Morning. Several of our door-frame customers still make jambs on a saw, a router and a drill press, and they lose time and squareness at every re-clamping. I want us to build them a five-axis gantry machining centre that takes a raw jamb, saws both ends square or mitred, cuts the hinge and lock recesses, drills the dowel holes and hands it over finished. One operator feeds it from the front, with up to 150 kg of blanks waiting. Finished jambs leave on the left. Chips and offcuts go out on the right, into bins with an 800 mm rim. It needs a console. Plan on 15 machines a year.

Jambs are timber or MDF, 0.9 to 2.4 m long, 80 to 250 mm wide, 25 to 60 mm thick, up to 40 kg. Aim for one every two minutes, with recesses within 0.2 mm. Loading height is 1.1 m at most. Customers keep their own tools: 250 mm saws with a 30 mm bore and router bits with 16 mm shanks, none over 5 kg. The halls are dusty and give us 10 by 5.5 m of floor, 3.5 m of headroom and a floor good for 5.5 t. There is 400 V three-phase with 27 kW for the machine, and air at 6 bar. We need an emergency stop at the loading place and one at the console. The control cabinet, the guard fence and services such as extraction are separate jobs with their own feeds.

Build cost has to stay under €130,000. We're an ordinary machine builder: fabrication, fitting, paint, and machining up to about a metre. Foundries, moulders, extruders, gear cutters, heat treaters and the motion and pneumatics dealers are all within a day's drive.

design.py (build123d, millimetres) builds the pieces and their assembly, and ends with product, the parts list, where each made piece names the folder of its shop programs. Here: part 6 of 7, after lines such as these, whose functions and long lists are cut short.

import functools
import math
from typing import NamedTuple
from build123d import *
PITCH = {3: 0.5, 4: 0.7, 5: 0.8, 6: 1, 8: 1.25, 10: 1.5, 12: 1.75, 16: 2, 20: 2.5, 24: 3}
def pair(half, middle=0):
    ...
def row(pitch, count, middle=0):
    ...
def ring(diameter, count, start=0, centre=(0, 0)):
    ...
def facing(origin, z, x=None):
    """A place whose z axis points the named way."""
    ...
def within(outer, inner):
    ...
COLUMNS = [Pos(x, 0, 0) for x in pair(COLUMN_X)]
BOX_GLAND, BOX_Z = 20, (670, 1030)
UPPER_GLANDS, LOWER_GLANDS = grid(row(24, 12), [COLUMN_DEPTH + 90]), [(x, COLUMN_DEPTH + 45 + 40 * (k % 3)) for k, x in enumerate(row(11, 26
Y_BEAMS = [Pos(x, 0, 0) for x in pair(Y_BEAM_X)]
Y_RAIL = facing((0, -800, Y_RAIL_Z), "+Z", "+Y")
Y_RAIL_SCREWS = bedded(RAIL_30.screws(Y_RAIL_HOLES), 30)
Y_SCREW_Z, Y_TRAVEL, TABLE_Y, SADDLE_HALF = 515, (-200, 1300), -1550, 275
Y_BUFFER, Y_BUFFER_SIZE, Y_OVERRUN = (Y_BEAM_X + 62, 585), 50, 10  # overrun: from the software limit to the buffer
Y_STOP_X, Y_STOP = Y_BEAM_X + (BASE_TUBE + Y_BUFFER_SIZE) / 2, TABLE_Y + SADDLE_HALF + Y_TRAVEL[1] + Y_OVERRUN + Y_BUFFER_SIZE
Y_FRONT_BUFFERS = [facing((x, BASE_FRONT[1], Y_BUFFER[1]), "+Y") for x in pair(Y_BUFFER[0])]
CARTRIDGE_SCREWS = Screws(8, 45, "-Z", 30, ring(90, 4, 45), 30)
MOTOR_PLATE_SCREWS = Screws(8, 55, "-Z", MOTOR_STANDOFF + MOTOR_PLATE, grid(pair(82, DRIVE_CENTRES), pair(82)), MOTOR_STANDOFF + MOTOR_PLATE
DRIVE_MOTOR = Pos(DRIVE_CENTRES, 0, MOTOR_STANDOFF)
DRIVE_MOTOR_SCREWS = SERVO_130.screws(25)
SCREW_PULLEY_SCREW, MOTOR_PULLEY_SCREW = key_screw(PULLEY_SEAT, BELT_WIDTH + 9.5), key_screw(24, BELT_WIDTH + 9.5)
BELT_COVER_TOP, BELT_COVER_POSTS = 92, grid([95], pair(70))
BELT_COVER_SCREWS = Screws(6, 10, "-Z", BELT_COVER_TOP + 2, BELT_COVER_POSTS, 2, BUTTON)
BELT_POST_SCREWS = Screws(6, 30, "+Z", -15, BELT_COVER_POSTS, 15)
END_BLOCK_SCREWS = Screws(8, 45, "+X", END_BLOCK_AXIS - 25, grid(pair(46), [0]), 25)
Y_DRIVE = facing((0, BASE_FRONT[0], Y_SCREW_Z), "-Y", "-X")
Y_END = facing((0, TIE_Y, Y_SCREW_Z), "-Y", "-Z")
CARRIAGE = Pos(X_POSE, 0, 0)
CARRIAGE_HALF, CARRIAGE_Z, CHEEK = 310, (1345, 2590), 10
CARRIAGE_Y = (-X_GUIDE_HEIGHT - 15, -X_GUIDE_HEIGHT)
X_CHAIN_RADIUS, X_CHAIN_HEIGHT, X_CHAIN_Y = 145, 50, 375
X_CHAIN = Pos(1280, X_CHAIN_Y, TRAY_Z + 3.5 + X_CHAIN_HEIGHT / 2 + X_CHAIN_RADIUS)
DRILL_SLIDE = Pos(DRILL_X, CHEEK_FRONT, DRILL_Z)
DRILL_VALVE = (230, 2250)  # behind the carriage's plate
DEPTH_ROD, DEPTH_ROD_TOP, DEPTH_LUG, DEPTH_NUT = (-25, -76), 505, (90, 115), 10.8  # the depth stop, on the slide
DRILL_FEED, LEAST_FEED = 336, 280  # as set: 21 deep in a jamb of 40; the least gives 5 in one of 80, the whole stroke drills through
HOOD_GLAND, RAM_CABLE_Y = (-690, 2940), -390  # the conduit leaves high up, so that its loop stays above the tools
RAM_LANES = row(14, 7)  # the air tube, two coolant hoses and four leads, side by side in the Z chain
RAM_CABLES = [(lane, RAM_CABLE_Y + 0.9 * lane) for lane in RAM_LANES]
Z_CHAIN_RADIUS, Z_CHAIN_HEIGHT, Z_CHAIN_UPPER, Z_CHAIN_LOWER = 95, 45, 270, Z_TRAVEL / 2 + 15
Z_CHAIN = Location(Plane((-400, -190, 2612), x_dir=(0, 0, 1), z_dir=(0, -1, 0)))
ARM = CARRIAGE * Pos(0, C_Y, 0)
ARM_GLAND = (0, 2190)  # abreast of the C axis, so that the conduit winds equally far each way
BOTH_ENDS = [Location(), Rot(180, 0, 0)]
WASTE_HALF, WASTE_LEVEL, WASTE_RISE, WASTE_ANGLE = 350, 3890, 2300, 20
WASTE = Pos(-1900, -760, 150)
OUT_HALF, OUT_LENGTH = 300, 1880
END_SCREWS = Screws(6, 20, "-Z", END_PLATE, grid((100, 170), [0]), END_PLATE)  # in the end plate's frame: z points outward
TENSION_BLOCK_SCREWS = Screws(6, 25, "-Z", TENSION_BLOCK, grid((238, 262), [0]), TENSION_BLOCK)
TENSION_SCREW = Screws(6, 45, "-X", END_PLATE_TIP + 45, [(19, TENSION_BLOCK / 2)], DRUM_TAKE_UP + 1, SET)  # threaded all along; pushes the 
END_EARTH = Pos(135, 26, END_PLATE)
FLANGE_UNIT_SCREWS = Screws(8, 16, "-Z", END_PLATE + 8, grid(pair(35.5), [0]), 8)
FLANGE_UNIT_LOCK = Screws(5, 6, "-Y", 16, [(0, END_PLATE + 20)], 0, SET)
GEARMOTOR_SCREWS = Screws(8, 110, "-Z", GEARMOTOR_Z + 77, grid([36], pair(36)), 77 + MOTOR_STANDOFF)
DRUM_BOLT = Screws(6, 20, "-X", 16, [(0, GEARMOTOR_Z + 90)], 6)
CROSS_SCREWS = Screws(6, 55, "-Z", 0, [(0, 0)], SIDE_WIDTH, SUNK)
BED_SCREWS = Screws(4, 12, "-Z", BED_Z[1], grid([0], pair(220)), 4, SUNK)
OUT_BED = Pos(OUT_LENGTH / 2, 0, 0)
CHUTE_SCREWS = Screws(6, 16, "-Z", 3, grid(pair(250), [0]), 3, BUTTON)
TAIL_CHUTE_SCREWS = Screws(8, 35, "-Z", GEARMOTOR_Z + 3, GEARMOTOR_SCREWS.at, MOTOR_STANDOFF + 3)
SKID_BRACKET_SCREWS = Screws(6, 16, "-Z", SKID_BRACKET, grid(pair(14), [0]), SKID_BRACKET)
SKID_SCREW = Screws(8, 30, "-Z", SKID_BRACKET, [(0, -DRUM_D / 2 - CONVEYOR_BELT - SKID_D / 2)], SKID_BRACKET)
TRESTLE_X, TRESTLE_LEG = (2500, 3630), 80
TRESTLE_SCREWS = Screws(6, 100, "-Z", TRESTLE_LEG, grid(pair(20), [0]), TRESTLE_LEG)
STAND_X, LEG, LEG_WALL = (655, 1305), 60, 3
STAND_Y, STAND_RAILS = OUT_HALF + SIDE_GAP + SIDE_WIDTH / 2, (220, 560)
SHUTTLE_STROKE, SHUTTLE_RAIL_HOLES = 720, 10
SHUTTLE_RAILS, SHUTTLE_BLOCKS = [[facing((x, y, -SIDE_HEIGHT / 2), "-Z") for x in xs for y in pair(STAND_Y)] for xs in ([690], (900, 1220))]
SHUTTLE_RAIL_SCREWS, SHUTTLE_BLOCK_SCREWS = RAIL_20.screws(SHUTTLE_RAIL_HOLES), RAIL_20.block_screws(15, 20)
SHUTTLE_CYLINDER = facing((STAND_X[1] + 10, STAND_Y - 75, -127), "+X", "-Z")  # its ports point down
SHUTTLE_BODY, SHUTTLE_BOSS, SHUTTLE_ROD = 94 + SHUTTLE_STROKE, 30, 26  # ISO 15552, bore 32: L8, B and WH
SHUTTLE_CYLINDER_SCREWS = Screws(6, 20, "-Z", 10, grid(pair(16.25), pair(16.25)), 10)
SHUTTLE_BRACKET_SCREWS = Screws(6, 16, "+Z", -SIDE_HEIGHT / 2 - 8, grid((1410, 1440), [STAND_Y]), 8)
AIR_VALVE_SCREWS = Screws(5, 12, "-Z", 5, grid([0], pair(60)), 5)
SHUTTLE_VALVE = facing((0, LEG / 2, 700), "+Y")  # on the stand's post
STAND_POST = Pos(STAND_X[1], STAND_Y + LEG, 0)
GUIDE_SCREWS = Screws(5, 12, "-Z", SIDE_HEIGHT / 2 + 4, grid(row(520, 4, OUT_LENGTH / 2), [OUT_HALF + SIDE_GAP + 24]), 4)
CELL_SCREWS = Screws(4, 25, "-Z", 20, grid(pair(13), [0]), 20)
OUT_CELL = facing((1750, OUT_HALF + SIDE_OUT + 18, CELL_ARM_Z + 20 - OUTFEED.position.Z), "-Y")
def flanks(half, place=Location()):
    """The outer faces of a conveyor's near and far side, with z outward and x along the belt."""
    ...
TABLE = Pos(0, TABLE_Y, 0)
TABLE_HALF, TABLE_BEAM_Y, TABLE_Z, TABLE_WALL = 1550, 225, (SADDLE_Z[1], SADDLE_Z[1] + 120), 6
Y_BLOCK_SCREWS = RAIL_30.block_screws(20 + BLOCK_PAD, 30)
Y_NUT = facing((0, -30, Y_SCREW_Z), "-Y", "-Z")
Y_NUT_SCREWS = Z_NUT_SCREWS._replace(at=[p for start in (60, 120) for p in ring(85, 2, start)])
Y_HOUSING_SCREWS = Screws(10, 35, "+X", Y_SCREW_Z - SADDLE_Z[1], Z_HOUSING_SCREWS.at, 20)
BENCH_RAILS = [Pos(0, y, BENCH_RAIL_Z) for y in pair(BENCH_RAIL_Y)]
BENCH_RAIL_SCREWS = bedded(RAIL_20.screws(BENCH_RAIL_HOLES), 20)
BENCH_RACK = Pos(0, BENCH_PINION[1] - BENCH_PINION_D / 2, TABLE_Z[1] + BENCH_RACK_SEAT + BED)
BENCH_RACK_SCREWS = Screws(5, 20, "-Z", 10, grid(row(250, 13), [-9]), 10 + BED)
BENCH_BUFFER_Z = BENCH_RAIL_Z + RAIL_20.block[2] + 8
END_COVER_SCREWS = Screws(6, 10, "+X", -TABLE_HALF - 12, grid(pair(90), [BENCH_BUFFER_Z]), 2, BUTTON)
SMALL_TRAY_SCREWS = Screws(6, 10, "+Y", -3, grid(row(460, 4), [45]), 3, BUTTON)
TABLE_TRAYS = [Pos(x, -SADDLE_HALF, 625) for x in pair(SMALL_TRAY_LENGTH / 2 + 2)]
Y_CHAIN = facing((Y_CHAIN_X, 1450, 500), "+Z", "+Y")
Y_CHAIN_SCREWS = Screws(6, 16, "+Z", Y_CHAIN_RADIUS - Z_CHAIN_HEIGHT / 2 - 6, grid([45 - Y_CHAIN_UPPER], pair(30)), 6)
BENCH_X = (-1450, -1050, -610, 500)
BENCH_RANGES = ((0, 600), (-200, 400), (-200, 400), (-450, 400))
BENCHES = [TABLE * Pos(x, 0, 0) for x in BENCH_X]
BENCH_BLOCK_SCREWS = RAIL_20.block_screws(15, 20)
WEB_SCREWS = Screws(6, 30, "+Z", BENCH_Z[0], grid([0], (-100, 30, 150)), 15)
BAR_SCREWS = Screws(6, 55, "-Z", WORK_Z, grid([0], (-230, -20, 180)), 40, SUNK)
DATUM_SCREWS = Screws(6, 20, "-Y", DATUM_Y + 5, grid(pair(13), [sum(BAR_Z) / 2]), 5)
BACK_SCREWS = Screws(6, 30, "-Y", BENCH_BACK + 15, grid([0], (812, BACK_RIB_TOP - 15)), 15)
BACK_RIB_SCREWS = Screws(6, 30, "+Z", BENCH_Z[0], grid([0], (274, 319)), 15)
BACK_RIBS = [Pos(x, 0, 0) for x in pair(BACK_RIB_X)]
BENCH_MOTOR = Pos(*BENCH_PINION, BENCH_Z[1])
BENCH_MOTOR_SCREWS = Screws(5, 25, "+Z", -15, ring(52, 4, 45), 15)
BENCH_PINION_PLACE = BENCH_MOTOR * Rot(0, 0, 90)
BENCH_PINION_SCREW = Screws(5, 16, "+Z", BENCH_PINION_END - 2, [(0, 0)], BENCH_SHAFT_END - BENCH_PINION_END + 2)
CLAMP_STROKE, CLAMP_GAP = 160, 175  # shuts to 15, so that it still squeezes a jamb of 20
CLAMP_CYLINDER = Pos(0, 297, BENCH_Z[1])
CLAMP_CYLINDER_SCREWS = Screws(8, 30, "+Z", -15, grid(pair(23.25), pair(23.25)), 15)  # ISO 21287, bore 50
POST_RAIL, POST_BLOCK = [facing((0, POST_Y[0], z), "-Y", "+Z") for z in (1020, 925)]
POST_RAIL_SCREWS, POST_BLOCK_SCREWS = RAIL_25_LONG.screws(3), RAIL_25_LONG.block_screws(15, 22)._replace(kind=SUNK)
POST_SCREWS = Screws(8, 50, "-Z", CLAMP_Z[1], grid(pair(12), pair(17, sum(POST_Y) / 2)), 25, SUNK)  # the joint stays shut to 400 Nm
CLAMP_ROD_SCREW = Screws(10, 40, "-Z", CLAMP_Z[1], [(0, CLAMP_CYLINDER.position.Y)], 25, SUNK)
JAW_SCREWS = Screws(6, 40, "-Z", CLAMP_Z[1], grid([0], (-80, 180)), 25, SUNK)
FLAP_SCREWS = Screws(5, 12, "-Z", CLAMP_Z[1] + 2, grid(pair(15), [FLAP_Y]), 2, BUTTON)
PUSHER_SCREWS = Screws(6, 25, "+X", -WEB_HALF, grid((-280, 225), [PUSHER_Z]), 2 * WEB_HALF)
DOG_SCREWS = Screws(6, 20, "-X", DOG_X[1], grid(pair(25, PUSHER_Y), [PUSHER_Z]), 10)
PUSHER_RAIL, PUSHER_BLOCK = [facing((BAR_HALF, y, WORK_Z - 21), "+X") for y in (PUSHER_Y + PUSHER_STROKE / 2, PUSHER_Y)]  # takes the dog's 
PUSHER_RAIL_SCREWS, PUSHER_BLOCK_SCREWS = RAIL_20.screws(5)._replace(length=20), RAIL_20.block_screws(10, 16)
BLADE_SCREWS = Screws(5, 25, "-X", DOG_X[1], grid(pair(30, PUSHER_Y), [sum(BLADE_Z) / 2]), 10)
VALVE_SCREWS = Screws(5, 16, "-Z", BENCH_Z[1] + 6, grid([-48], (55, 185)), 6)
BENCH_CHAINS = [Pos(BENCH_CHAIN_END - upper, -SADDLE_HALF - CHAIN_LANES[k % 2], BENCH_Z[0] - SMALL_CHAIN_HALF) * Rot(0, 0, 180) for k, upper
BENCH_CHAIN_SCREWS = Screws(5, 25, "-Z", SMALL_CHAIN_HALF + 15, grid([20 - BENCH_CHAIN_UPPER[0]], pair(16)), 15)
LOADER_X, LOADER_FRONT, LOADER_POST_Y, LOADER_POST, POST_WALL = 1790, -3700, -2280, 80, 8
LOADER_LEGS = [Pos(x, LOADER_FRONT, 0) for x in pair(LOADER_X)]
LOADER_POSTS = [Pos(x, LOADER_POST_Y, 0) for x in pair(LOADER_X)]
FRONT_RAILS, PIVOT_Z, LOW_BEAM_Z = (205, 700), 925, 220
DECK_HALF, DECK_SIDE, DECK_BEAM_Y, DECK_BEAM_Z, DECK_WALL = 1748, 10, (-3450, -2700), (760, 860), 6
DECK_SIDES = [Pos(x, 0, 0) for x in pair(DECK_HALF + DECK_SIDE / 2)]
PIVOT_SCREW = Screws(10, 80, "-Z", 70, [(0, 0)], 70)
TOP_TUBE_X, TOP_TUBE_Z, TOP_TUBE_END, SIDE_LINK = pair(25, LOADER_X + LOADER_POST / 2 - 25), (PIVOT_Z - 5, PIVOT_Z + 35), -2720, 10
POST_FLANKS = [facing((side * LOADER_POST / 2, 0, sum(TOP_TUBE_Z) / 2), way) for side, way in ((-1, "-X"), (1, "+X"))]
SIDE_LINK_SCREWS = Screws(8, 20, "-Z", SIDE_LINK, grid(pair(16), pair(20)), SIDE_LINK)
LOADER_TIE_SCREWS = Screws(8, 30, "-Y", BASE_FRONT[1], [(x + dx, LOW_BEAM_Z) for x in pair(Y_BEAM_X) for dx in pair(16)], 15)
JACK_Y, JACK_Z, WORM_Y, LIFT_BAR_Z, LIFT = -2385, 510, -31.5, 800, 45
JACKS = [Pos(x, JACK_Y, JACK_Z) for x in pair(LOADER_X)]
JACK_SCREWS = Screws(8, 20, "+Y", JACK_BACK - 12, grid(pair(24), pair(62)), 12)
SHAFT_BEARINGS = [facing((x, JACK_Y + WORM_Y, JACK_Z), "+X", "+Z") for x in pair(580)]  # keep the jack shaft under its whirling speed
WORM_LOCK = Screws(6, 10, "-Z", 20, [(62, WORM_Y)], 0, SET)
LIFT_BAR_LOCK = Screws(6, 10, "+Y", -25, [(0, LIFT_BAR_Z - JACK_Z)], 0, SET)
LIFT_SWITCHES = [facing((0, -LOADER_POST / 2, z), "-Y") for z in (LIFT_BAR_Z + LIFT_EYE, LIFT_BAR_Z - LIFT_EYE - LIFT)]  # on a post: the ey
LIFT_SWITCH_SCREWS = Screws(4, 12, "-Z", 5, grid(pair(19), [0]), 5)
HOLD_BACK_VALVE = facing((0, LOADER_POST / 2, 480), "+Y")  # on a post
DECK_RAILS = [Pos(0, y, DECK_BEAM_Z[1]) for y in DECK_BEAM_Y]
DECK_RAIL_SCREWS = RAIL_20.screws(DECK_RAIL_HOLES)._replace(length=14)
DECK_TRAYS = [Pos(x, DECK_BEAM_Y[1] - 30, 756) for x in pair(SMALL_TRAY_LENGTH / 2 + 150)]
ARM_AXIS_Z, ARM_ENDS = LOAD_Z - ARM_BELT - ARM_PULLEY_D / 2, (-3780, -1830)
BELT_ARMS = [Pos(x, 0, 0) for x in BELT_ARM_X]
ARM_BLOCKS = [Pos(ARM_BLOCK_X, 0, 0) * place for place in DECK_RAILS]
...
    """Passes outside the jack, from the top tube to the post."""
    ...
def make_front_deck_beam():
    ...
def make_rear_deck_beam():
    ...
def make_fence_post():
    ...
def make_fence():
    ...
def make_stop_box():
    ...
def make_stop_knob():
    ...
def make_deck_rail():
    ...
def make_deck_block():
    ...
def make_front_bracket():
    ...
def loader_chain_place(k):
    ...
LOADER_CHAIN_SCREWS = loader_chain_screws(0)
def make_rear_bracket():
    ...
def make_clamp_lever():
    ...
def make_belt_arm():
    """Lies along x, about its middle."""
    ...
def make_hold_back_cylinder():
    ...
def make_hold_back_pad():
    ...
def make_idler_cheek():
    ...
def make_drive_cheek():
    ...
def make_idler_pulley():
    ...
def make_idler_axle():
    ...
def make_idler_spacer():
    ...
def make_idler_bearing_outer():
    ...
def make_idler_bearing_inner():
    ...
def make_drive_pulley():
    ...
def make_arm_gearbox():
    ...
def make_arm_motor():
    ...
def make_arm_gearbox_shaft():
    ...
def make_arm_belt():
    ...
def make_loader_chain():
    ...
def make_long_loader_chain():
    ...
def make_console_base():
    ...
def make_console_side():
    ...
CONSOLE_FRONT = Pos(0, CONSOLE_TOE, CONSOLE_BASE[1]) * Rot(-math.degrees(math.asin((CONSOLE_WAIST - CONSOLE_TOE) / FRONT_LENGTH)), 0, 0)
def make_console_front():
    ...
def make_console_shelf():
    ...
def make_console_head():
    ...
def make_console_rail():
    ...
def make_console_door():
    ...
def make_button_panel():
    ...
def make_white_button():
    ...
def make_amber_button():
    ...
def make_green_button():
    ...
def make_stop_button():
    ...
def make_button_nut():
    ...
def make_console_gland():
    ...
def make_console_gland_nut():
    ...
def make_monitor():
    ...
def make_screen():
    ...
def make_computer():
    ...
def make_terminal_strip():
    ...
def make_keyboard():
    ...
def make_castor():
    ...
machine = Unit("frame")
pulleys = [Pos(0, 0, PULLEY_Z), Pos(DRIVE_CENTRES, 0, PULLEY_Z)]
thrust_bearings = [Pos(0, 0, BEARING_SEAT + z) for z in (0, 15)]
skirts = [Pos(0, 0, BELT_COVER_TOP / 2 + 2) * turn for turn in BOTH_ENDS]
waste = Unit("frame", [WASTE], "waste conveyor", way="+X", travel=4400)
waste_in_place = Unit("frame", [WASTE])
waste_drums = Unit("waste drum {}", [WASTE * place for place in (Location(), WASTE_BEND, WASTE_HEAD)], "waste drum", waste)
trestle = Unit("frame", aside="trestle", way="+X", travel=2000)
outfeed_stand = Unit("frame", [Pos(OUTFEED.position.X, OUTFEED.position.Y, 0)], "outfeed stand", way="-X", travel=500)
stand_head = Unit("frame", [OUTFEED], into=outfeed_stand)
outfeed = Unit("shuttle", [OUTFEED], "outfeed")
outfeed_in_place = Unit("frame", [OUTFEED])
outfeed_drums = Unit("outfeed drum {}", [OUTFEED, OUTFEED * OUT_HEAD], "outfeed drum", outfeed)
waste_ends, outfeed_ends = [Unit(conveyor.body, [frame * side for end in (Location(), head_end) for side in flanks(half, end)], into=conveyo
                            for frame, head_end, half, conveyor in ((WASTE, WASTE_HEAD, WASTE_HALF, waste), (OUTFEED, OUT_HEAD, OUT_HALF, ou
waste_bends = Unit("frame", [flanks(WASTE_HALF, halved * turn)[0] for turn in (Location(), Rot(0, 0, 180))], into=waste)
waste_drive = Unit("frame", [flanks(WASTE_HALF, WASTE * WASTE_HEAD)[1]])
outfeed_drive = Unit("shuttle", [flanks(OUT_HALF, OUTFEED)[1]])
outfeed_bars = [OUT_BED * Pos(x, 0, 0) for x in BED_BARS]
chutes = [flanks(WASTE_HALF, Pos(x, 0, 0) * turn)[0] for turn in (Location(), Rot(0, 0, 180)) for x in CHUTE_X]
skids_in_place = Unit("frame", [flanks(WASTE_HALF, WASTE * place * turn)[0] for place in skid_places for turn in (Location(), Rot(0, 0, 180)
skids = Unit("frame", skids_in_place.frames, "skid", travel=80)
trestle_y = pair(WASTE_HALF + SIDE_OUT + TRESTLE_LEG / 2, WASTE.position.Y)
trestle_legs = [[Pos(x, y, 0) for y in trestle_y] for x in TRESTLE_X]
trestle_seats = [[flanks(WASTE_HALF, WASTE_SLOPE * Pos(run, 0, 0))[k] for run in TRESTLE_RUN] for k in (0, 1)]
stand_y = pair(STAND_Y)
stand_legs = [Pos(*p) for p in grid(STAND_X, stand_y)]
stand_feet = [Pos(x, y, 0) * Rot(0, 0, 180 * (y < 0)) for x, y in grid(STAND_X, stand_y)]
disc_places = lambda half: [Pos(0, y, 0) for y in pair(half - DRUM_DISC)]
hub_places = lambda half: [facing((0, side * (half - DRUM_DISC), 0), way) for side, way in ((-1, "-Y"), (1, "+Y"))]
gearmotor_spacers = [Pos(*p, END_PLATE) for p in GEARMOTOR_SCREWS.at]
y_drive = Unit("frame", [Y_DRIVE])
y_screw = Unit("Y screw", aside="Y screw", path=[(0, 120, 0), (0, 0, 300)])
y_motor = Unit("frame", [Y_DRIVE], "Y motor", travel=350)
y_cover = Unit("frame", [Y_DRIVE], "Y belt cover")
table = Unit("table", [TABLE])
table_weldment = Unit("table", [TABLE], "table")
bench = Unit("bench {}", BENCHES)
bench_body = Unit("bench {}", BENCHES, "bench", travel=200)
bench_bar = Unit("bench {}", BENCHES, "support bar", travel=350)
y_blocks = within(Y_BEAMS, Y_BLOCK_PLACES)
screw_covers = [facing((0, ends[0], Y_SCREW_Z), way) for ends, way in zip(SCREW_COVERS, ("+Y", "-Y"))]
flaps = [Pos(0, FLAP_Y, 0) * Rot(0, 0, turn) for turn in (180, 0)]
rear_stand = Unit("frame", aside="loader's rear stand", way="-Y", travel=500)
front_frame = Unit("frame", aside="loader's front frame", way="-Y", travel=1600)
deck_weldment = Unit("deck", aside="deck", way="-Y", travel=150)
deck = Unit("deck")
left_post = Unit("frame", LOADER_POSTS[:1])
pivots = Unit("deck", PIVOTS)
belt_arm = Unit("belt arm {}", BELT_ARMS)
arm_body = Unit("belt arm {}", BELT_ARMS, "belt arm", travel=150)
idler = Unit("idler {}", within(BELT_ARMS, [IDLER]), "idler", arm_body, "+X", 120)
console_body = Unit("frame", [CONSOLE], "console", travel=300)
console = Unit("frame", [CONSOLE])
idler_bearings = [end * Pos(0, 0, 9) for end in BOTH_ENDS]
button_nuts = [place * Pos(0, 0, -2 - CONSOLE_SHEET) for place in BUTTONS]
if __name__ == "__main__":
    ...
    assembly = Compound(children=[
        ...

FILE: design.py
        *waste_drums.put(make_drum_hub, hub_places(WASTE_HALF)[1:], "+Y", 250, weld=["Waste idler shaft", "Waste drive shaft"]),  # Drum hub
        *waste_drums.put(make_waste_drum, way="+Y", travel=1000),  # Waste drum
        *waste_drums.put(make_drum_disc, disc_places(WASTE_HALF)[:1], "-Y", 250, weld=["Waste drum", "Drum hub"]),  # Drum disc
        *waste_drums.put(make_drum_disc, disc_places(WASTE_HALF)[1:], "+Y", 250, weld=["Waste drum", "Drum hub"]),  # Drum disc
        *waste_ends.put(make_end_plate, travel=200),  # End plate
        *waste_ends.screw(END_SCREWS),  # Cap screw M6x20
        *waste_ends.put(make_tension_block, travel=40, only=[2, 3]),  # Tension block
        *waste_ends.screw(TENSION_BLOCK_SCREWS, only=[2, 3]),  # Cap screw M6x25
        *waste_ends.screw(TENSION_SCREW, only=[2, 3]),  # Set screw M6x45
        *waste_ends.put(make_flange_unit, travel=200),  # Flange unit
        *waste_ends.put(make_flange_unit_ring, body=lambda i, k: f"waste drum {1 if i < 3 else 3}", together=True),  # Flange unit ring
        *waste_ends.screw(FLANGE_UNIT_SCREWS),  # Cap screw M8x16
        *waste_ends.screw(FLANGE_UNIT_LOCK, body=lambda i, k: f"waste drum {1 if i < 3 else 3}"),  # Set screw M5x6
        *waste_bends.put(make_bend_plate),  # Bend plate
        *waste_bends.screw(END_SCREWS, BEND_ARMS),  # Cap screw M6x20
        *waste_bends.put(make_flange_unit),  # Flange unit
        *waste_bends.put(make_flange_unit_ring, body="waste drum 2", together=True),  # Flange unit ring
        *waste_bends.screw(FLANGE_UNIT_SCREWS),  # Cap screw M8x16
        *waste_bends.screw(FLANGE_UNIT_LOCK, body="waste drum 2"),  # Set screw M5x6
        *waste.put(make_waste_belt, way=None),  # Waste belt
        *waste_bends.put(make_hold_down_wheel, [Pos(0, WHEEL_LIFT, 0)], "+Y", body="hold-down wheel {}"),  # Hold down wheel
        *waste_bends.put(make_wheel_axle, [Pos(0, WHEEL_LIFT, 0)], "-Z", 90),  # Wheel axle
        *waste_bends.screw(WHEEL_SCREW),  # Cap screw M8x90
        *waste_ends.put(make_motor_spacer, gearmotor_spacers, travel=40, only=[0, 1]),  # Motor spacer
        *waste.put(make_tail_chute, way="+Z", travel=300),  # Tail chute
        *waste_ends.screw(TAIL_CHUTE_SCREWS, only=[0, 1]),  # Cap screw M8x35
        *waste_in_place.put(make_chute, chutes[:2], "-Y", 20),  # Chute
        *waste_in_place.put(make_chute, chutes[2:], "+Y", 20),  # Chute
        *waste_in_place.screw(CHUTE_SCREWS, chutes[:2]),  # Button screw M6x16
        *waste_in_place.screw(CHUTE_SCREWS, chutes[2:], path=[(0, 90, 0), (0, 0, 800)]),  # Button screw M6x16
        *trestle.put(make_short_trestle_leg, trestle_legs[0]),  # Short trestle leg
        *trestle.put(make_long_trestle_leg, trestle_legs[1]),  # Long trestle leg
        *trestle.put(make_trestle_plug, trestle_legs[0] + trestle_legs[1], "-Z", weld=["Short trestle leg", "Long trestle leg"]),  # Trestle plug
        *trestle.put(make_trestle_rail, [Pos(sum(TRESTLE_X) / 2, y, 205) for y in trestle_y], weld=["Short trestle leg", "Long trestle leg"], travel=700),  # Trestle rail
        *trestle.put(make_trestle_rung, [Pos(x, WASTE.position.Y, 130) * Rot(0, 0, 90) for x in TRESTLE_X], "+X", weld=["Short trestle leg", "Long trestle leg"]),  # Trestle rung
        *trestle.put(make_levelling_foot, trestle_legs[0] + trestle_legs[1], "-Z"),  # Levelling foot
        *waste_in_place.screw(TRESTLE_SCREWS, trestle_seats[0]),  # Cap screw M6x100
        *waste_in_place.screw(TRESTLE_SCREWS, trestle_seats[1]),  # Cap screw M6x100
        *skids.put(make_skid_bracket),  # Skid bracket
        *skids.put(make_return_skid, [Pos(*SKID_SCREW.at[0])], "-Z", 20),  # Return skid
        *skids.screw(SKID_SCREW),  # Cap screw M8x30
        *skids_in_place.screw(SKID_BRACKET_SCREWS),  # Cap screw M6x16
        *waste_drive.put(make_earth_stud, [END_EARTH], travel=30),  # Earth stud
        *waste_drive.put(make_motor_spacer, gearmotor_spacers),  # Motor spacer
        *waste_drive.put(make_waste_gearmotor),  # Waste gearmotor
        *waste_drive.put(make_conveyor_output, body="waste drum 3", together=True),  # Conveyor output
        *waste_drive.screw(GEARMOTOR_SCREWS),  # Cap screw M8x110
        *waste_drive.screw(DRUM_BOLT, body="waste drum 3"),  # Cap screw M6x20
        # Side conveyor
        *outfeed_stand.put(make_stand_leg, stand_legs),  # Stand leg
        *outfeed_stand.put(make_leg_plug, stand_legs, "-Z", weld=["Stand leg"]),  # Leg plug
        *outfeed_stand.put(make_stand_rail, [Pos(sum(STAND_X) / 2, y, z) for y in stand_y for z in STAND_RAILS], "-Y", 100, weld=["Stand leg"]),  # Stand rail

        *outfeed_stand.put(make_stand_rung, [Pos(x, 0, z) * Rot(0, 0, 90) for x in STAND_X for z in STAND_RAILS], "+X", 100, weld=["Stand leg"]),  # Stand rung
        *stand_head.put(make_stand_top, [Pos(0, y, 0) for y in stand_y], weld=["Stand leg"]),  # Stand top
        *stand_head.put(make_shuttle_lug, [SHUTTLE_CYLINDER], "-Y", weld=["Stand leg"]),  # Shuttle lug
        *outfeed_stand.put(make_stand_post, [STAND_POST], "+Y", weld=["Stand leg"]),  # Stand post
        *stand_head.put(make_photocell_arm, weld=["Stand post"]),  # Photocell arm
        *outfeed_stand.put(make_anchored_foot, stand_feet, "-Z"),  # Anchored foot
        *stand_head.put(make_shuttle_cylinder, [SHUTTLE_CYLINDER], "-X"),  # Shuttle cylinder
        *stand_head.put(make_shuttle_rod, [SHUTTLE_CYLINDER], body="shuttle", together=True),  # Shuttle rod
        *stand_head.screw(SHUTTLE_CYLINDER_SCREWS, [SHUTTLE_CYLINDER]),  # Cap screw M6x20
        *outfeed_stand.put(make_air_valve, [STAND_POST * SHUTTLE_VALVE], "+Y"),  # Air valve
        *outfeed_stand.screw(AIR_VALVE_SCREWS, [STAND_POST * SHUTTLE_VALVE]),  # Cap screw M5x12
        *outfeed.put(make_outfeed_bar, outfeed_bars),  # Outfeed bar
        *outfeed.put(make_outfeed_side, way="-Y"),  # Outfeed side
        *outfeed.put(make_outfeed_side, BOTH_ENDS[1:], "+Y"),  # Outfeed side
        *outfeed.screw(CROSS_SCREWS, [flanks(OUT_HALF, bar)[0] for bar in outfeed_bars]),  # Countersunk screw M6x55
        *outfeed.screw(CROSS_SCREWS, [flanks(OUT_HALF, bar)[1] for bar in outfeed_bars]),  # Countersunk screw M6x55
        *outfeed.put(make_outfeed_bed, [OUT_BED]),  # Outfeed bed
        *outfeed.screw(BED_SCREWS, outfeed_bars),  # Countersunk screw M4x12
        *outfeed.put(make_outfeed_guide),  # Outfeed guide
        *outfeed.screw(GUIDE_SCREWS),  # Cap screw M5x12
        *outfeed_drums.put(make_outfeed_drive_shaft, only=[0]),  # Outfeed drive shaft
        *outfeed_drums.put(make_outfeed_idler_shaft, only=[1]),  # Outfeed idler shaft
        *outfeed_drums.put(make_drum_hub, hub_places(OUT_HALF)[:1], "-Y", 250, weld=["Outfeed idler shaft", "Outfeed drive shaft"]),  # Drum hub
        *outfeed_drums.put(make_drum_hub, hub_places(OUT_HALF)[1:], "+Y", 250, weld=["Outfeed idler shaft", "Outfeed drive shaft"]),  # Drum hub
        *outfeed_drums.put(make_outfeed_drum, way="+Y", travel=900),  # Outfeed drum
        *outfeed_drums.put(make_drum_disc, disc_places(OUT_HALF)[:1], "-Y", 250, weld=["Outfeed drum", "Drum hub"]),  # Drum disc
        *outfeed_drums.put(make_drum_disc, disc_places(OUT_HALF)[1:], "+Y", 250, weld=["Outfeed drum", "Drum hub"]),  # Drum disc
        *outfeed_ends.put(make_end_plate, travel=200),  # End plate
        *outfeed_ends.screw(END_SCREWS),  # Cap screw M6x20
        *outfeed_ends.put(make_tension_block, travel=40, only=[2, 3]),  # Tension block
        *outfeed_ends.screw(TENSION_BLOCK_SCREWS, only=[2, 3]),  # Cap screw M6x25
        *outfeed_ends.screw(TENSION_SCREW, only=[2, 3]),  # Set screw M6x45
        *outfeed_ends.put(make_flange_unit, travel=200),  # Flange unit
        *outfeed_ends.put(make_flange_unit_ring, body=lambda i, k: f"outfeed drum {1 if i < 3 else 2}", together=True),  # Flange unit ring
        *outfeed_ends.screw(FLANGE_UNIT_SCREWS),  # Cap screw M8x16
        *outfeed_ends.screw(FLANGE_UNIT_LOCK, body=lambda i, k: f"outfeed drum {1 if i < 3 else 2}"),  # Set screw M5x6
        *outfeed.put(make_outfeed_belt, [Rot(90, 0, 0)], way=None),  # Outfeed belt
        *outfeed.put(make_shuttle_rail, SHUTTLE_RAILS, "-Z"),  # Shuttle rail
        *outfeed.put(make_shuttle_block, SHUTTLE_BLOCKS, body="frame", together=True),  # Shuttle block
        *outfeed.screw(SHUTTLE_RAIL_SCREWS, SHUTTLE_RAILS, under=("Shuttle block", (-160, 0, 0))),  # Cap screw M5x16
        *outfeed_in_place.screw(SHUTTLE_BLOCK_SCREWS, SHUTTLE_BLOCKS[::2], path=[(0, 0, -40), (0, -150, 0)]),  # Cap screw M5x20
        *outfeed_in_place.screw(SHUTTLE_BLOCK_SCREWS, SHUTTLE_BLOCKS[1::2], path=[(0, 0, -40), (0, 150, 0)]),  # Cap screw M5x20
        *outfeed_in_place.put(make_shuttle_bracket, path=[(40, 0, 0), (0, 0, -200)], body="shuttle"),  # Shuttle bracket
        *outfeed_in_place.screw(SHUTTLE_BRACKET_SCREWS, body="shuttle"),  # Cap screw M6x16
        *outfeed_in_place.put(make_shuttle_nut, [SHUTTLE_CYLINDER * Pos(0, 0, SHUTTLE_ROD + BRACKET + 10)], "+X", 30, body="shuttle"),  # Shuttle nut
        *outfeed_in_place.put(make_outfeed_photocell, [OUT_CELL], "-Y", 40),  # Outfeed photocell
        *outfeed_in_place.screw(CELL_SCREWS, [OUT_CELL]),  # Cap screw M4x25
        *outfeed_drive.put(make_earth_stud, [END_EARTH], travel=30),  # Earth stud
        *outfeed_drive.put(make_motor_spacer, gearmotor_spacers),  # Motor spacer
        *outfeed_drive.put(make_outfeed_gearmotor),  # Outfeed gearmotor
        *outfeed_drive.put(make_conveyor_output, body="outfeed drum 1", together=True),  # Conveyor output
        *outfeed_drive.screw(GEARMOTOR_SCREWS),  # Cap screw M8x110
        *outfeed_drive.screw(DRUM_BOLT, body="outfeed drum 1"),  # Cap screw M6x20
        # Y axis
        *machine.put(make_y_rail_bed, within(Y_BEAMS, [Y_RAIL]), "poured", glue=["Y rail seat"]),  # Y rail bed
        *machine.put(make_y_rail, within(Y_BEAMS, [Y_RAIL])),  # Y rail
        *machine.put(make_y_block, within([TABLE], y_blocks), body="table", together=True),  # Y block
        *machine.screw(Y_RAIL_SCREWS, within(Y_BEAMS, [Y_RAIL]), under=("Y block", (0, 520, 0)), path=[(0, 0, 150), (0, 2600, 0)]),  # Cap screw M8x30
        *machine.put(make_y_buffer, Y_FRONT_BUFFERS, "+Y", 30),  # Y buffer
        *machine.put(make_y_buffer, [facing((x, Y_STOP, Y_BUFFER[1]), "-Y") for x in pair(Y_STOP_X)], "-Y", 30),  # Y buffer
        *y_drive.put(make_bearing_cartridge),  # Bearing cartridge
        *y_drive.put(make_shaft_seal, way="-Z", travel=30, press=["Bearing cartridge"]),  # Shaft seal
        *y_screw.put(make_y_screw, [Y_DRIVE]),  # Y screw
        *y_screw.put(make_y_nut, [TABLE * Y_NUT], body="table", together=True),  # Y nut
        *y_screw.put(make_front_screw_cover, screw_covers[:1], "-Y", 700, body="frame"),  # Front screw cover
        *y_screw.put(make_rear_screw_cover, screw_covers[1:], "+Y", 1800, body="frame"),  # Rear screw cover
        *y_drive.put(make_thrust_bearing_outer, thrust_bearings[:1]),  # Thrust bearing outer
        *y_drive.put(make_thrust_bearing_inner, thrust_bearings[:1], body="Y screw", together=True),  # Thrust bearing inner
        *y_drive.put(make_thrust_bearing_outer, thrust_bearings[1:]),  # Thrust bearing outer
        *y_drive.put(make_thrust_bearing_inner, thrust_bearings[1:], body="Y screw", together=True),  # Thrust bearing inner
        *y_drive.put(make_cartridge_shim),  # Cartridge shim
        *y_drive.put(make_cartridge_cap),  # Cartridge cap
        *y_drive.screw(CARTRIDGE_SCREWS),  # Cap screw M8x45
        *y_drive.put(make_locknut, [Pos(0, 0, 22)], body="Y screw"),  # Locknut
        *table.put(make_y_nut_housing, [Y_NUT], "+Y", 1900),  # Y nut housing
        *table.screw(Y_NUT_SCREWS, [Y_NUT]),  # Cap screw M8x25
        *machine.put(make_end_bearing_outer, [Y_END * Pos(0, 0, -7)], "+Y", 60),  # End bearing outer
        *machine.put(make_end_bearing_inner, [Y_END * Pos(0, 0, -7)], body="Y screw", together=True, press=["Y screw"]),  # End bearing inner
        *machine.put(make_end_bearing_block, [Y_END], "+Y", 60),  # End bearing block
        *machine.screw(END_BLOCK_SCREWS, [Y_END]),  # Cap screw M8x45
        *y_drive.put(make_motor_spacer, [Pos(*p) for p in MOTOR_PLATE_SCREWS.at]),  # Motor spacer
        *y_motor.put(make_motor_plate),  # Motor plate
        *y_motor.put(make_servo, [DRIVE_MOTOR], "-Z"),  # Servo
        *y_motor.put(make_servo_shaft, [DRIVE_MOTOR], body="Y rotor", together=True),  # Servo shaft
        *y_motor.screw(DRIVE_MOTOR_SCREWS, [DRIVE_MOTOR]),  # Cap screw M8x25
        *y_drive.screw(MOTOR_PLATE_SCREWS),  # Cap screw M8x55
        *y_drive.put(make_y_screw_pulley, pulleys[:1], body="Y screw"),  # Y screw pulley
        *y_drive.screw(SCREW_PULLEY_SCREW, pulleys[:1], body="Y screw"),  # Set screw M6x10
        *y_drive.put(make_y_motor_pulley, pulleys[1:], body="Y rotor"),  # Y motor pulley
        *y_drive.screw(MOTOR_PULLEY_SCREW, pulleys[1:], body="Y rotor"),  # Set screw M6x10
        *y_drive.put(make_y_belt, pulleys[:1], way=None),  # Y belt
        *y_drive.put(make_cover_post, [Pos(*p) for p in BELT_COVER_POSTS]),  # Cover post
        *y_drive.screw(BELT_POST_SCREWS),  # Cap screw M6x30
        *y_cover.put(make_belt_cover_lid),  # Belt cover lid
        *y_cover.put(make_belt_cover_skirt, skirts[:1], "-Z", weld=["Belt cover lid"]),  # Belt cover skirt
        *y_cover.put(make_belt_cover_skirt, skirts[1:], "-Z", weld=["Belt cover lid"]),  # Belt cover skirt
        *y_drive.screw(BELT_COVER_SCREWS),  # Button screw M6x10
        # Table
        *table.put(make_block_pad, y_blocks, "poured"),  # Block pad
        *table_weldment.put(make_saddle, Y_BEAMS),  # Saddle
        *table_weldment.put(make_nut_saddle),  # Nut saddle
        *table_weldment.put(make_table_beam, [Location(), Rot(0, 0, 180)], weld=["Saddle", "Nut saddle"]),  # Table beam
        *table_weldment.put(make_bench_rail_seat, BENCH_RAILS, weld=["Table beam"]),  # Bench rail seat
        *table_weldment.put(make_bench_rack_seat, [BENCH_RACK], weld=["Table beam"]),  # Bench rack seat
        *table_weldment.put(make_table_end, [Pos(x, 0, 0) for x in pair(TABLE_HALF + 5)], travel=200, weld=["Table beam"]),  # Table end
        *table_weldment.put(make_y_chain_bracket, way="+X", weld=["Table end"]),  # Y chain bracket
        *table.screw(Y_BLOCK_SCREWS, y_blocks),  # Cap screw M8x30
        *table.screw(Y_HOUSING_SCREWS, [Y_NUT]),  # Cap screw M10x35
        *table.put(make_y_chain, [Y_CHAIN], "+Y", 1800),  # Y chain
        *table.screw(Y_CHAIN_SCREWS, [Y_CHAIN]),  # Cap screw M6x16
        *table.put(make_buffer, [facing((TABLE_HALF, 0, BENCH_BUFFER_Z), "-X")], "-X", 30),  # Buffer
        *table.put(make_buffer, [facing((-TABLE_HALF, 0, BENCH_BUFFER_Z), "+X")], "+X", 30),  # Buffer
        *table.put(make_table_end_cover, way="-X", travel=60),  # Table end cover
        *table.screw(END_COVER_SCREWS),  # Button screw M6x10
        *table.put(make_small_tray, TABLE_TRAYS, "-Y", 60),  # Small tray
        *table.screw(SMALL_TRAY_SCREWS, TABLE_TRAYS),  # Button screw M6x10
        *table.put(make_bench_rail_bed, BENCH_RAILS, "poured", glue=["Bench rail seat"]),  # Bench rail bed
        *table.put(make_bench_rack_bed, [BENCH_RACK], "poured", glue=["Bench rack seat"]),  # Bench rack bed
        *table.put(make_bench_rail, BENCH_RAILS),  # Bench rail
        *table.put(make_bench_block, [Pos(x, 0, 0) * place for x in BENCH_X for place in BENCH_RAILS], body=lambda i, k: f"bench {(k + 1) // 2}", together=True),  # Bench block
        *table.screw(BENCH_RAIL_SCREWS, BENCH_RAILS, under=("Bench block", (150, 0, 0))),  # Cap screw M5x20
        *table.put(make_bench_rack, [BENCH_RACK]),  # Bench rack
        *table.screw(BENCH_RACK_SCREWS, [BENCH_RACK]),  # Cap screw M5x20
        # Benches
        *bench.put(make_bench_chain, BENCH_CHAINS[:1], only=[0, 2]),  # Bench chain
        *bench.put(make_bench_chain, BENCH_CHAINS[1:2], only=[1]),  # Bench chain
        *bench.put(make_long_bench_chain, BENCH_CHAINS[3:], only=[3]),  # Long bench chain
        *bench_body.put(make_clamp_post, body="clamp {}"),  # Clamp post
        *bench_body.put(make_post_rail, [POST_RAIL], "-Y", body="clamp {}"),  # Post rail
        *bench_body.put(make_post_block, [POST_BLOCK], together=True),  # Post block
        *bench_body.screw(POST_RAIL_SCREWS, [POST_RAIL], body="clamp {}", under=("Post block", (0, 0, 160))),  # Cap screw M6x25
        *bench_body.put(make_bench_back, way="-Y"),  # Bench back
        *bench_body.screw(POST_BLOCK_SCREWS, [POST_BLOCK]),  # Countersunk screw M6x22
        *bench_body.put(make_bench_plate, way="-Y"),  # Bench plate
        *bench_body.put(make_bench_web),  # Bench web
        *bench_body.screw(WEB_SCREWS),  # Cap screw M6x30
        *bench_body.put(make_bench_motor, [BENCH_MOTOR]),  # Bench motor
        *bench_body.put(make_bench_motor_shaft, [BENCH_PINION_PLACE], body="bench pinion {}", together=True),  # Bench motor shaft
        *bench_body.screw(BENCH_MOTOR_SCREWS, [BENCH_MOTOR]),  # Cap screw M5x25
        *bench_body.put(make_bench_pinion, [BENCH_PINION_PLACE], "-Z", 50, body="bench pinion {}"),  # Bench pinion
        *bench_body.put(make_bench_end_washer, [BENCH_PINION_PLACE], "-Z", 30, body="bench pinion {}"),  # Bench end washer
        *bench_body.screw(BENCH_PINION_SCREW, [BENCH_PINION_PLACE], body="bench pinion {}"),  # Cap screw M5x16
        *bench_body.put(make_clamp_cylinder, [CLAMP_CYLINDER], travel=450),  # Clamp cylinder
        *bench_body.put(make_clamp_piston, [CLAMP_CYLINDER], body="clamp {}", together=True),  # Clamp piston
        *bench_body.screw(CLAMP_CYLINDER_SCREWS, [CLAMP_CYLINDER]),  # Cap screw M8x30
        *bench_body.put(make_back_rib, BACK_RIBS[:1], "-X", 60),  # Back rib
        *bench_body.put(make_back_rib, BACK_RIBS[1:], "+X", 60),  # Back rib
        *bench_body.screw(BACK_RIB_SCREWS, BACK_RIBS),  # Cap screw M6x30
        *bench_body.screw(BACK_SCREWS, BACK_RIBS),  # Cap screw M6x30
        *bench.screw(BENCH_BLOCK_SCREWS, BENCH_RAILS),  # Cap screw M5x20
        *bench.screw(BENCH_CHAIN_SCREWS, BENCH_CHAINS[:1], only=[0, 2]),  # Cap screw M5x25
        *bench.screw(BENCH_CHAIN_SCREWS, BENCH_CHAINS[1:2], only=[1, 3]),  # Cap screw M5x25
        *bench.put(make_valve_block, travel=250),  # Valve block
        *bench.screw(VALVE_SCREWS),  # Cap screw M5x16
        *bench_bar.put(make_support_bar),  # Support bar
        *bench_bar.put(make_datum_stop, way="+Y"),  # Datum stop
        *bench_bar.screw(DATUM_SCREWS),  # Cap screw M6x20
        *bench_bar.put(make_pusher_rail, [PUSHER_RAIL], "+X"),  # Pusher rail
        *bench_bar.put(make_pusher_block, [PUSHER_BLOCK], body="pusher {}", together=True),  # Pusher block
        *bench_bar.screw(PUSHER_RAIL_SCREWS, [PUSHER_RAIL], under=("Pusher block", (0, 180, 0))),  # Cap screw M5x20
        *bench.screw(BAR_SCREWS),  # Countersunk screw M6x55
        *bench.put(make_pusher_cylinder, way="+X", travel=80),  # Pusher cylinder
        *bench.put(make_pusher_slider, body="pusher {}", together=True),  # Pusher slider
        *bench.screw(PUSHER_SCREWS),  # Cap screw M6x25
        *bench.put(make_pusher_dog, way="+X", travel=40, body="pusher {}"),  # Pusher dog
        *bench.screw(DOG_SCREWS, body="pusher {}"),  # Cap screw M6x20
        *bench.screw(PUSHER_BLOCK_SCREWS, [PUSHER_BLOCK], body="pusher {}"),  # Cap screw M5x16
        *bench.put(make_pusher_blade, travel=60, body="pusher {}"),  # Pusher blade
        *bench.screw(BLADE_SCREWS, body="pusher {}"),  # Cap screw M5x25
        *bench.put(make_clamp_bar, travel=80, body="clamp {}"),  # Clamp bar
        *bench.screw(POST_SCREWS, body="clamp {}"),  # Countersunk screw M8x50
        *bench.screw(CLAMP_ROD_SCREW, body="clamp {}"),  # Countersunk screw M10x40
        *bench.put(make_jaw, way="-Z", travel=60, body="clamp {}"),  # Jaw
        *bench.screw(JAW_SCREWS, body="clamp {}"),  # Countersunk screw M6x40
        *bench.put(make_jaw_pad, way="-Z", travel=60, body="clamp {}", glue=["Jaw"]),  # Jaw pad
        *bench.put(make_chip_flap, flaps[:1], travel=80, body="clamp {}", only=[0]),  # Chip flap
        *bench.put(make_chip_flap, flaps[1:], travel=80, body="clamp {}", only=[3]),  # Chip flap
        *bench.screw(FLAP_SCREWS, body="clamp {}", only=[0, 3]),  # Button screw M5x12
        # Loader
        *rear_stand.put(make_post_foot, LOADER_POSTS),  # Post foot
        *rear_stand.put(make_loader_post, LOADER_POSTS, weld=["Post foot"]),  # Loader post
        *rear_stand.put(make_post_gusset, within(LOADER_POSTS, [Location(), Rot(0, 0, 180)]), "+X", weld=["Post foot", "Loader post"]),  # Post gusset
        *rear_stand.put(make_post_cap, LOADER_POSTS, weld=["Loader post"]),  # Post cap
        *rear_stand.put(make_low_beam, way="-Y", weld=["Loader post"]),  # Low beam
        *rear_stand.put(make_loader_tie, Y_BEAMS, "+Y", weld=["Low beam"]),  # Loader tie
        *rear_stand.put(make_shaft_bracket, SHAFT_BEARINGS, weld=["Low beam"]),  # Shaft bracket
        *machine.screw(LOADER_TIE_SCREWS),  # Cap screw M8x30
        *left_post.put(make_lift_switch, LIFT_SWITCHES, "-Y", 40),  # Lift switch
        *left_post.screw(LIFT_SWITCH_SCREWS, LIFT_SWITCHES),  # Cap screw M4x12
        *left_post.put(make_air_valve, [HOLD_BACK_VALVE], "+Y"),  # Air valve
        *left_post.screw(AIR_VALVE_SCREWS, [HOLD_BACK_VALVE]),  # Cap screw M5x12
        *machine.put(make_flange_unit, SHAFT_BEARINGS, "+X", 40),  # Flange unit
        *machine.put(make_flange_unit_ring, SHAFT_BEARINGS, body="jack shaft", together=True),  # Flange unit ring
        *machine.screw(FLANGE_UNIT_SCREWS, SHAFT_BEARINGS),  # Cap screw M8x16
        *machine.put(make_driving_jack, JACKS[:1], "-Y"),  # Driving jack
        *machine.put(make_driven_jack, JACKS[1:], together=True),  # Driven jack
        *machine.put(make_jack_worm, JACKS, body="jack shaft", together=True),  # Jack worm
        *machine.put(make_jack_spindle, JACKS, body="lifter", together=True),  # Jack spindle
        *machine.screw(JACK_SCREWS, JACKS),  # Cap screw M8x20
        *machine.put(make_jack_shaft, [Pos(0, JACK_Y + WORM_Y, JACK_Z)], "+X", 3800, body="jack shaft"),  # Jack shaft
        *machine.screw(WORM_LOCK, JACKS, body="jack shaft"),  # Set screw M6x10
        *machine.screw(FLANGE_UNIT_LOCK, SHAFT_BEARINGS, body="jack shaft"),  # Set screw M5x6
        *deck_weldment.put(make_front_deck_beam),  # Front deck beam
        *deck_weldment.put(make_rear_deck_beam),  # Rear deck beam
        *deck_weldment.put(make_deck_side, DECK_SIDES, travel=400, weld=["Front deck beam", "Rear deck beam"]),  # Deck side
        *deck_weldment.put(make_fence_post, [Pos(0, y, 0) for y in FENCE_POSTS], "-X", weld=["Deck side"]),  # Fence post
        *machine.put(make_lift_bar, [Pos(0, JACK_Y, LIFT_BAR_Z)], "+X", 3700, body="lifter"),  # Lift bar
        *machine.screw(LIFT_BAR_LOCK, JACKS, body="lifter"),  # Set screw M6x10
        *front_frame.put(make_loader_leg, LOADER_LEGS),  # Loader leg
        *front_frame.put(make_leg_plug, LOADER_LEGS, "-Z", weld=["Loader leg"]),  # Leg plug
        *front_frame.put(make_pivot_block, LOADER_LEGS, weld=["Loader leg"]),  # Pivot block
        *front_frame.put(make_front_rail, [Pos(0, LOADER_FRONT, z) for z in FRONT_RAILS], "-Y", weld=["Loader leg"]),  # Front rail
        *front_frame.put(make_front_strut, [Pos(0, LOADER_FRONT, sum(FRONT_RAILS) / 2) * Rot(0, 90, 0)], "-Y", weld=["Front rail"]),  # Front strut
        *front_frame.put(make_deck_top_tube, [Pos(x, 0, 0) for x in pair(sum(TOP_TUBE_X) / 2)], weld=["Pivot block"]),  # Deck top tube
        *front_frame.put(make_side_link, [Pos(x, 0, 0) for x in pair(TOP_TUBE_X[1] + SIDE_LINK / 2)], weld=["Deck top tube"]),  # Side link
        *front_frame.put(make_levelling_foot, LOADER_LEGS, "-Z"),  # Levelling foot
        *machine.screw(SIDE_LINK_SCREWS, [LOADER_POSTS[0] * POST_FLANKS[0]]),  # Cap screw M8x20
        *machine.screw(SIDE_LINK_SCREWS, [LOADER_POSTS[1] * POST_FLANKS[1]]),  # Cap screw M8x20
        *pivots.put(make_pivot_sleeve, travel=90),  # Pivot sleeve
        *pivots.screw(PIVOT_SCREW),  # Cap screw M10x80
        *deck.put(make_small_tray, DECK_TRAYS, "-Y", 60),  # Small tray
        *deck.screw(SMALL_TRAY_SCREWS, DECK_TRAYS),  # Button screw M6x10
        *deck.put(make_deck_rail, DECK_RAILS),  # Deck rail
        *deck.put(make_deck_block, within(BELT_ARMS, ARM_BLOCKS), body=lambda i, k: f"belt arm {(k + 1) // 2}", together=True),  # Deck block
        *deck.screw(DECK_RAIL_SCREWS, DECK_RAILS, under=("Deck block", (150, 0, 0))),  # Cap screw M5x14
        *deck.screw(ARM_STOPS),  # Cap screw M6x16
        *belt_arm.put(make_loader_chain, [loader_chain_place(0)], only=[0]),  # Loader chain
        *belt_arm.put(make_loader_chain, [loader_chain_place(1)], only=[1, 3]),  # Loader chain
        *belt_arm.put(make_long_loader_chain, [loader_chain_place(2)], only=[2]),  # Long loader chain
        *belt_arm.put(make_front_bracket),  # Front bracket
        *belt_arm.put(make_rear_bracket),  # Rear bracket
        *belt_arm.screw(BRACKET_BLOCK_SCREWS, ARM_BLOCKS),  # Cap screw M5x14
        *belt_arm.screw(LOADER_CHAIN_SCREWS, [loader_chain_place(0)], only=[0, 2]),  # Cap screw M5x16
        *belt_arm.screw(LOADER_CHAIN_SCREWS, [loader_chain_place(1)], only=[1, 3]),  # Cap screw M5x16
        *belt_arm.put(make_clamp_lever, [Pos(*LEVER_AT, DECK_BEAM_Z[1])], travel=60),  # Clamp lever
        *arm_body.put(make_belt_arm, [Pos(0, sum(ARM_ENDS) / 2, ARM_AXIS_Z) * Rot(0, 0, 90)]),  # Belt arm
        *arm_body.put(make_idler_cheek, ARM_FLANKS[0][:1], "-X"),  # Idler cheek
        *arm_body.put(make_idler_cheek, ARM_FLANKS[0][1:], "+X"),  # Idler cheek
        *arm_body.screw(CHEEK_SCREWS, ARM_FLANKS[0][:1]),  # Cap screw M6x16
        *arm_body.screw(CHEEK_SCREWS, ARM_FLANKS[0][1:]),  # Cap screw M6x16
        *idler.put(make_idler_pulley),  # Idler pulley
        *idler.put(make_idler_axle, body="belt arm {}"),  # Idler axle
        *idler.put(make_idler_bearing_outer, idler_bearings[:1], press=["Idler pulley"]),  # Idler bearing outer
        *idler.put(make_idler_bearing_inner, idler_bearings[:1], body="belt arm {}", together=True),  # Idler bearing inner
        *idler.put(make_idler_spacer, idler_bearings[:1], body="belt arm {}"),  # Idler spacer
        *idler.put(make_idler_bearing_outer, idler_bearings[1:], "-Z", press=["Idler pulley"]),  # Idler bearing outer
        *idler.put(make_idler_bearing_inner, idler_bearings[1:], body="belt arm {}", together=True),  # Idler bearing inner
        *idler.put(make_idler_spacer, idler_bearings[1:], "-Z", body="belt arm {}"),  # Idler spacer
        *arm_body.screw(AXLE_SCREW, ARM_FLANKS[0][:1]),  # Cap screw M6x16
        *arm_body.screw(AXLE_SCREW, ARM_FLANKS[0][1:]),  # Cap screw M6x16

        *arm_body.put(make_drive_cheek, [ARM_DRIVE], "+X"),  # Drive cheek
        *arm_body.screw(CHEEK_SCREWS, [ARM_DRIVE]),  # Cap screw M6x16
        *arm_body.put(make_arm_gearbox, [ARM_DRIVE], "+X"),  # Arm gearbox
        *arm_body.put(make_arm_motor, [ARM_DRIVE * Pos(0, WORM_DROP, 58) * Rot(0, 0, -90)], together=True),  # Arm motor
        *arm_body.put(make_arm_gearbox_shaft, [ARM_DRIVE * Rot(0, 0, -90)], body="arm pulley {}", together=True),  # Arm gearbox shaft
        *arm_body.screw(ARM_DRIVE_SCREWS, [ARM_DRIVE]),  # Cap screw M6x70
        *arm_body.put(make_drive_pulley, [DRIVE_PULLEY], "-X", 60, body="arm pulley {}"),  # Drive pulley
        *arm_body.screw(DRIVE_PULLEY_SCREW, [DRIVE_PULLEY], body="arm pulley {}"),  # Set screw M6x10
        *arm_body.put(make_hold_back_cylinder, [HOLD_BACK], "+X"),  # Hold back cylinder
        *arm_body.put(make_hold_back_pad, [HOLD_BACK], body="hold-back {}", together=True),  # Hold back pad
        *arm_body.screw(HOLD_BACK_SCREWS, [HOLD_BACK]),  # Cap screw M6x45
        *arm_body.put(make_arm_belt, [facing((0, ARM_ENDS[0], ARM_AXIS_Z), "+X")], way=None),  # Arm belt
        *belt_arm.screw(BRACKET_SCREWS),  # Cap screw M6x20
        *deck.put(make_fence, travel=150),  # Fence
        *deck.screw(FENCE_SCREWS),  # Cap screw M8x20
        *deck.put(make_stop_box, [STOP_BOX]),  # Stop box
        *deck.put(make_stop_knob, [STOP_BOX], together=True),  # Stop knob
        *deck.screw(STOP_BOX_SCREWS, [STOP_BOX]),  # Cap screw M5x16
        *deck.put(make_earth_stud, [DECK_EARTH], "-X", 30),  # Earth stud
        *deck.put(make_loader_photocell, [LOADER_CELL], "-X", 40),  # Loader photocell
        *deck.screw(CELL_SCREWS, [LOADER_CELL]),  # Cap screw M4x25
        # Console
        *console_body.put(make_console_base),  # Console base
        *console_body.put(make_console_side, [Pos(x, 0, 0) for x in pair(CONSOLE_HALF - CONSOLE_SHEET / 2)], weld=["Console base"]),  # Console side
        *console_body.put(make_console_front, [CONSOLE_FRONT], "-Y", weld=["Console side"]),  # Console front
        *console_body.put(make_console_shelf, way="-Y", travel=300, weld=["Console side"]),  # Console shelf
        *console_body.put(make_console_head, way="-Y", travel=200, weld=["Console side"]),  # Console head
        *console_body.put(make_console_rail, [Pos(0, 0, z) for z in REAR_RAILS] + [Pos(0, CONSOLE_HEEL - HEAD_Y[1] - 10, 150)], "+Y", weld=["Console side"]),  # Console rail
        *console_body.put(make_castor, [Pos(*p) for p in CASTORS], "-Z"),  # Castor
        *console.put(make_console_gland, [facing((*CONSOLE_CABLE, HEAD_Z[0]), "-Z")], "-Z", 40),  # Console gland
        *console.put(make_console_gland_nut, [facing((*CONSOLE_CABLE, HEAD_Z[0] + CONSOLE_SHEET), "-Z")], "+Z", 40),  # Console gland nut
        *console.put(make_button_panel, way="-Y"),  # Button panel
        *console.screw(PANEL_SCREWS),  # Button screw M3x6
        *console.put(make_stop_button, BUTTONS[:1], "-Y"),  # Stop button
        *console.put(make_white_button, BUTTONS[1:2] + BUTTONS[4:], "-Y"),  # White button
        *console.put(make_amber_button, BUTTONS[2:3], "-Y"),  # Amber button
        *console.put(make_green_button, BUTTONS[3:4], "-Y"),  # Green button
        *console.put(make_button_nut, button_nuts, "+Y", 250),  # Button nut
        *console.put(make_computer, way="+Y", travel=250),  # Computer
        *console.screw(COMPUTER_SCREWS),  # Cap screw M3x8
        *console.put(make_terminal_strip, way="+Y", travel=250),  # Terminal strip
        *console.screw(TERMINAL_SCREWS),  # Cap screw M3x8
        *console.put(make_monitor, way="-Y"),  # Monitor
        *console.put(make_screen, together=True),  # Screen
        *console.screw(MONITOR_SCREWS),  # Cap screw M4x12
        *console.put(make_console_door, way="+Y"),  # Console door
        *console.screw(REAR_DOOR_SCREWS),  # Button screw M5x12
        *console.put(make_keyboard, [Pos(-60, -190, SHELF + CONSOLE_SHEET)], travel=60, rests=["Console shelf"]),  # Keyboard
    ])

    def joint(name, kind, on, moves, place, axis=(0, 0, 1), **more):
        """A joint along an axis of a place."""
        return {"name": name, "type": kind, "on": on, "moves": moves, "at": list(place.position), "axis": [round(c, 6) for c in (place * Pos(*axis)).position - place.position], **more}

    def hinge(body, on, place, **more):
        return joint(body, "hinge", on, body, place, **more)

    X, Y, CLEAR_OF_LOADER = (1, 0, 0), (0, 1, 0), {"Y": 400}
    benches, arms = list(enumerate(BENCHES, 1)), list(enumerate(BELT_ARMS, 1))
    make_way = lambda n: {f"bench {k}": BENCH_RANGES[k - 1][1] for k in (3, 2) if k > n}  # the three left benches stand close, on shared rails
    each = lambda name, value: {f"{name} {n}": value for n, at in benches}
    nut_turn = lambda feed: (feed - DRILL_FEED) / PITCH[12] * 360
    depth_nuts, jammed = CARRIAGE * DRILL_SLIDE * Pos(*DEPTH_ROD, DEPTH_LUG[1] + DRILL_FEED), ["Depth nut-2", "Depth nut-3"]
    cycle = [
        (0.5, {**each("arm pulley", -360), "X": -2050, "Y": Y_TRAVEL[0]}),  # the belts bring a blank over the benches
        (0.5, {**each("arm pulley", -720), **each("hold-back", HOLD_BACK_STROKE)}),  # and the next one is held back
        (0.4, {"lift": -LIFT}),  # the deck lays it down
        (0.4, each("pusher", 340)),  # the dogs push it to the datum stops
        (0.5, {**each("clamp", 40 - CLAMP_GAP), "Z": -550}),
        (0.7, {"Y": 480}),  # the saw squares the left end
        (0.3, {"Z": 0}),
        (1.2, {"X": 670, "Y": 1170, "C": 135}),
        (0.4, {"Z": -550}),
        (0.6, {"X": 920, "Y": 920}),  # it mitres the right end
        (0.3, {"Z": 0}),
        (1.0, {"X": -560, "Y": 765, "C": 90, "A": -90}),
        (0.4, {"Z": -510}),
        (0.5, {"X": -360}),  # the router bit cuts a hinge recess
        (0.3, {"Z": 0}),
        (0.6, {"X": -535, "Y": 1065}),
        (0.3, {"drill feed": -DRILL_FEED}),  # a dowel hole is drilled
        (0.3, {"drill feed": 0}),
        (0.8, {"X": 0, "Y": 600, "C": 0, "A": 0, "clamp 1": 0, **each("pusher", 0)}),
        (0.5, {"shuttle": SHUTTLE_STROKE}),  # the side belt comes up to the table
        (0.4, {f"bench {n}": -200 for n in (2, 3, 4)}),  # the first of the strokes that walk the jamb onto the side belt
        (0.6, {**each("clamp", 0), "outfeed drum 1": 720}),
        (0.5, {"shuttle": 0}),
    ]

    # ---- Cable ways
    WORLD, FLOOR = Location(), 11
    SERVO_LEAD, POWER_LEAD, SIGNAL_LEAD, BUS_LEAD, AIR = "#d9772b rubber", "black rubber", "#9a9c9e rubber", "#6a4a8c rubber", "#3f6fd8 plastic"
    EARTH_LEAD, COOLANT, PLUGGED = "green and yellow rubber", "#3a9a6a plastic", 2
    X_LEADS, LEAD_GAP = (12, 12, 10, 10, 8, 8, 10, 10, 12, 12, 8, 6), 1.5  # diameters, side by side in the X chain
    X_LANES = [(sum(X_LEADS[:k]) - sum(X_LEADS[k + 1:])) / 2 + row(LEAD_GAP, len(X_LEADS))[k] for k in range(len(X_LEADS))]
    IN_CONDUIT = dict(zip((7, 8, 4, 5, 9), ring(24, 5, 90)))  # where the five that go on to the arm lie in it

    def on(body, place, *corners):
        """Corners of a way: (x, y, z), or with a fourth size, the bend's radius."""
        return [(body, (place * Pos(*corner[:3])).position, corner[3:]) for corner in corners]

    def cable(d, finish, *stretches):
        """Runs straight from corner to corner and bends round each; its ends reach into their sockets."""
        corners = sum(stretches, [])
        runs = [b[1] - a[1] for a, b in zip(corners, corners[1:])]
        through = [(corners[0][0], corners[0][1] - runs[0].normalized() * PLUGGED, runs[0])]
        room = [run.length * (0.49 if 0 < k < len(runs) - 1 else 0.85) for k, run in enumerate(runs)]
        for k, ((body, corner, radius), before, after) in enumerate(zip(corners[1:], runs, runs[1:])):
            reach = min(radius[0] if radius else 4 * d, *room[k:k + 2])
            through += [(body, corner - before.normalized() * reach, before), (body, corner + after.normalized() * reach, after)]
        through.append((corners[-1][0], corners[-1][1] + runs[-1].normalized() * PLUGGED, runs[-1]))
        return {"d": d, "finish": finish, "through": [[body, [round(c, 1) for c in spot], [round(c, 3) for c in run.normalized()]] for body, spot, run in through]}

    def round_chain(body, place, radius, lane):
        return on(body, place, (radius, lane, -radius, radius), (radius, lane, radius, radius))

    def socket(body, place, size, length, reach=90):
        return on(body, place, *[(0, size.square / 2 - 2 + out, -0.91 * length) for out in (reach, 0)])

    def to_carriage(k):
        """Up the right column, along the beam's back and round the X chain."""
        lane, z = X_LANES[k], X_CHAIN.position.Z - X_CHAIN_RADIUS
        gland, y = UPPER_GLANDS[k], X_CHAIN_Y + lane
        return (on("frame", COLUMNS[1], (*gland, BOX_Z[1] + BOX_GLAND), (*gland, 1750), (gland[0], y, 1920)) + on("frame", WORLD, (-80, y, 1920), (-80, y, z))
                + round_chain("carriage", CARRIAGE * X_CHAIN, X_CHAIN_RADIUS, lane))

    def chain_end(k, x):
        return on("carriage", CARRIAGE, (x, X_CHAIN_Y + X_LANES[k], X_CHAIN.position.Z + X_CHAIN_RADIUS))

    def to_drill_valve(k, x, z):
        return to_carriage(k) + chain_end(k, x) + on("carriage", CARRIAGE, (x, X_CHAIN_Y + X_LANES[k], z), (x, CARRIAGE_Y[1] + 40, z))

    def from_drill_valve(x, y, z):
        """Up, and out through the window of the right cheek."""
        return on("carriage", CARRIAGE, (x, -35, DRILL_VALVE[1] + 50), (x, -35, z), (x, y, z), (CARRIAGE_HALF + y + 20, y, z))

    def to_ram(k):
        """On round the Z chain and under the ram; k is 3 to 9."""
        lane = RAM_LANES[k - 3]
        x, y = Z_CHAIN.position.X + lane, Z_CHAIN.position.Y
        return (to_carriage(k) + chain_end(k, x) + on("carriage", CARRIAGE, (x, 120, 2170), (x, y + Z_CHAIN_RADIUS, 2170))
                + round_chain("ram", CARRIAGE * Z_CHAIN, Z_CHAIN_RADIUS, -lane) + on("ram", CARRIAGE, (x, y - Z_CHAIN_RADIUS, 2265), (x, RAM_CABLES[k - 3][1], 2265)))

    def into_ram(k, z):
        return to_ram(k) + on("ram", CARRIAGE, (*RAM_CABLES[k - 3], 2265), (*RAM_CABLES[k - 3], z))

    def head_loop(dy, dz):
        """From the hood's gland to the arm's, with slack for the C axis to wind it half round under the ram."""
        return (on("ram", CARRIAGE, (-250, HOOD_GLAND[0] + dy, HOOD_GLAND[1] + dz, 120), *[(-310, -370 + dy, z + dz, 160) for z in (2900, 2360)])
                + on("arm", ARM, (-320, ARM_GLAND[0] + dy, ARM_GLAND[1] + dz, 160)))

    def to_arm(k, x, back):
        """Up behind the C motor into the hood, through the conduit, and back along the arm."""
        (dy, dz), lane = IN_CONDUIT[k], RAM_LANES[k - 3]
        return (into_ram(k, 2520) + on("ram", CARRIAGE, (lane, HOOD_GLAND[0] + dy, 2520), (lane, HOOD_GLAND[0] + dy, HOOD_GLAND[1] + dz)) + head_loop(dy, dz)
                + on("arm", ARM, (x, ARM_GLAND[0] + dy, ARM_GLAND[1] + dz), (x, back, ARM_GLAND[1] + dz)))
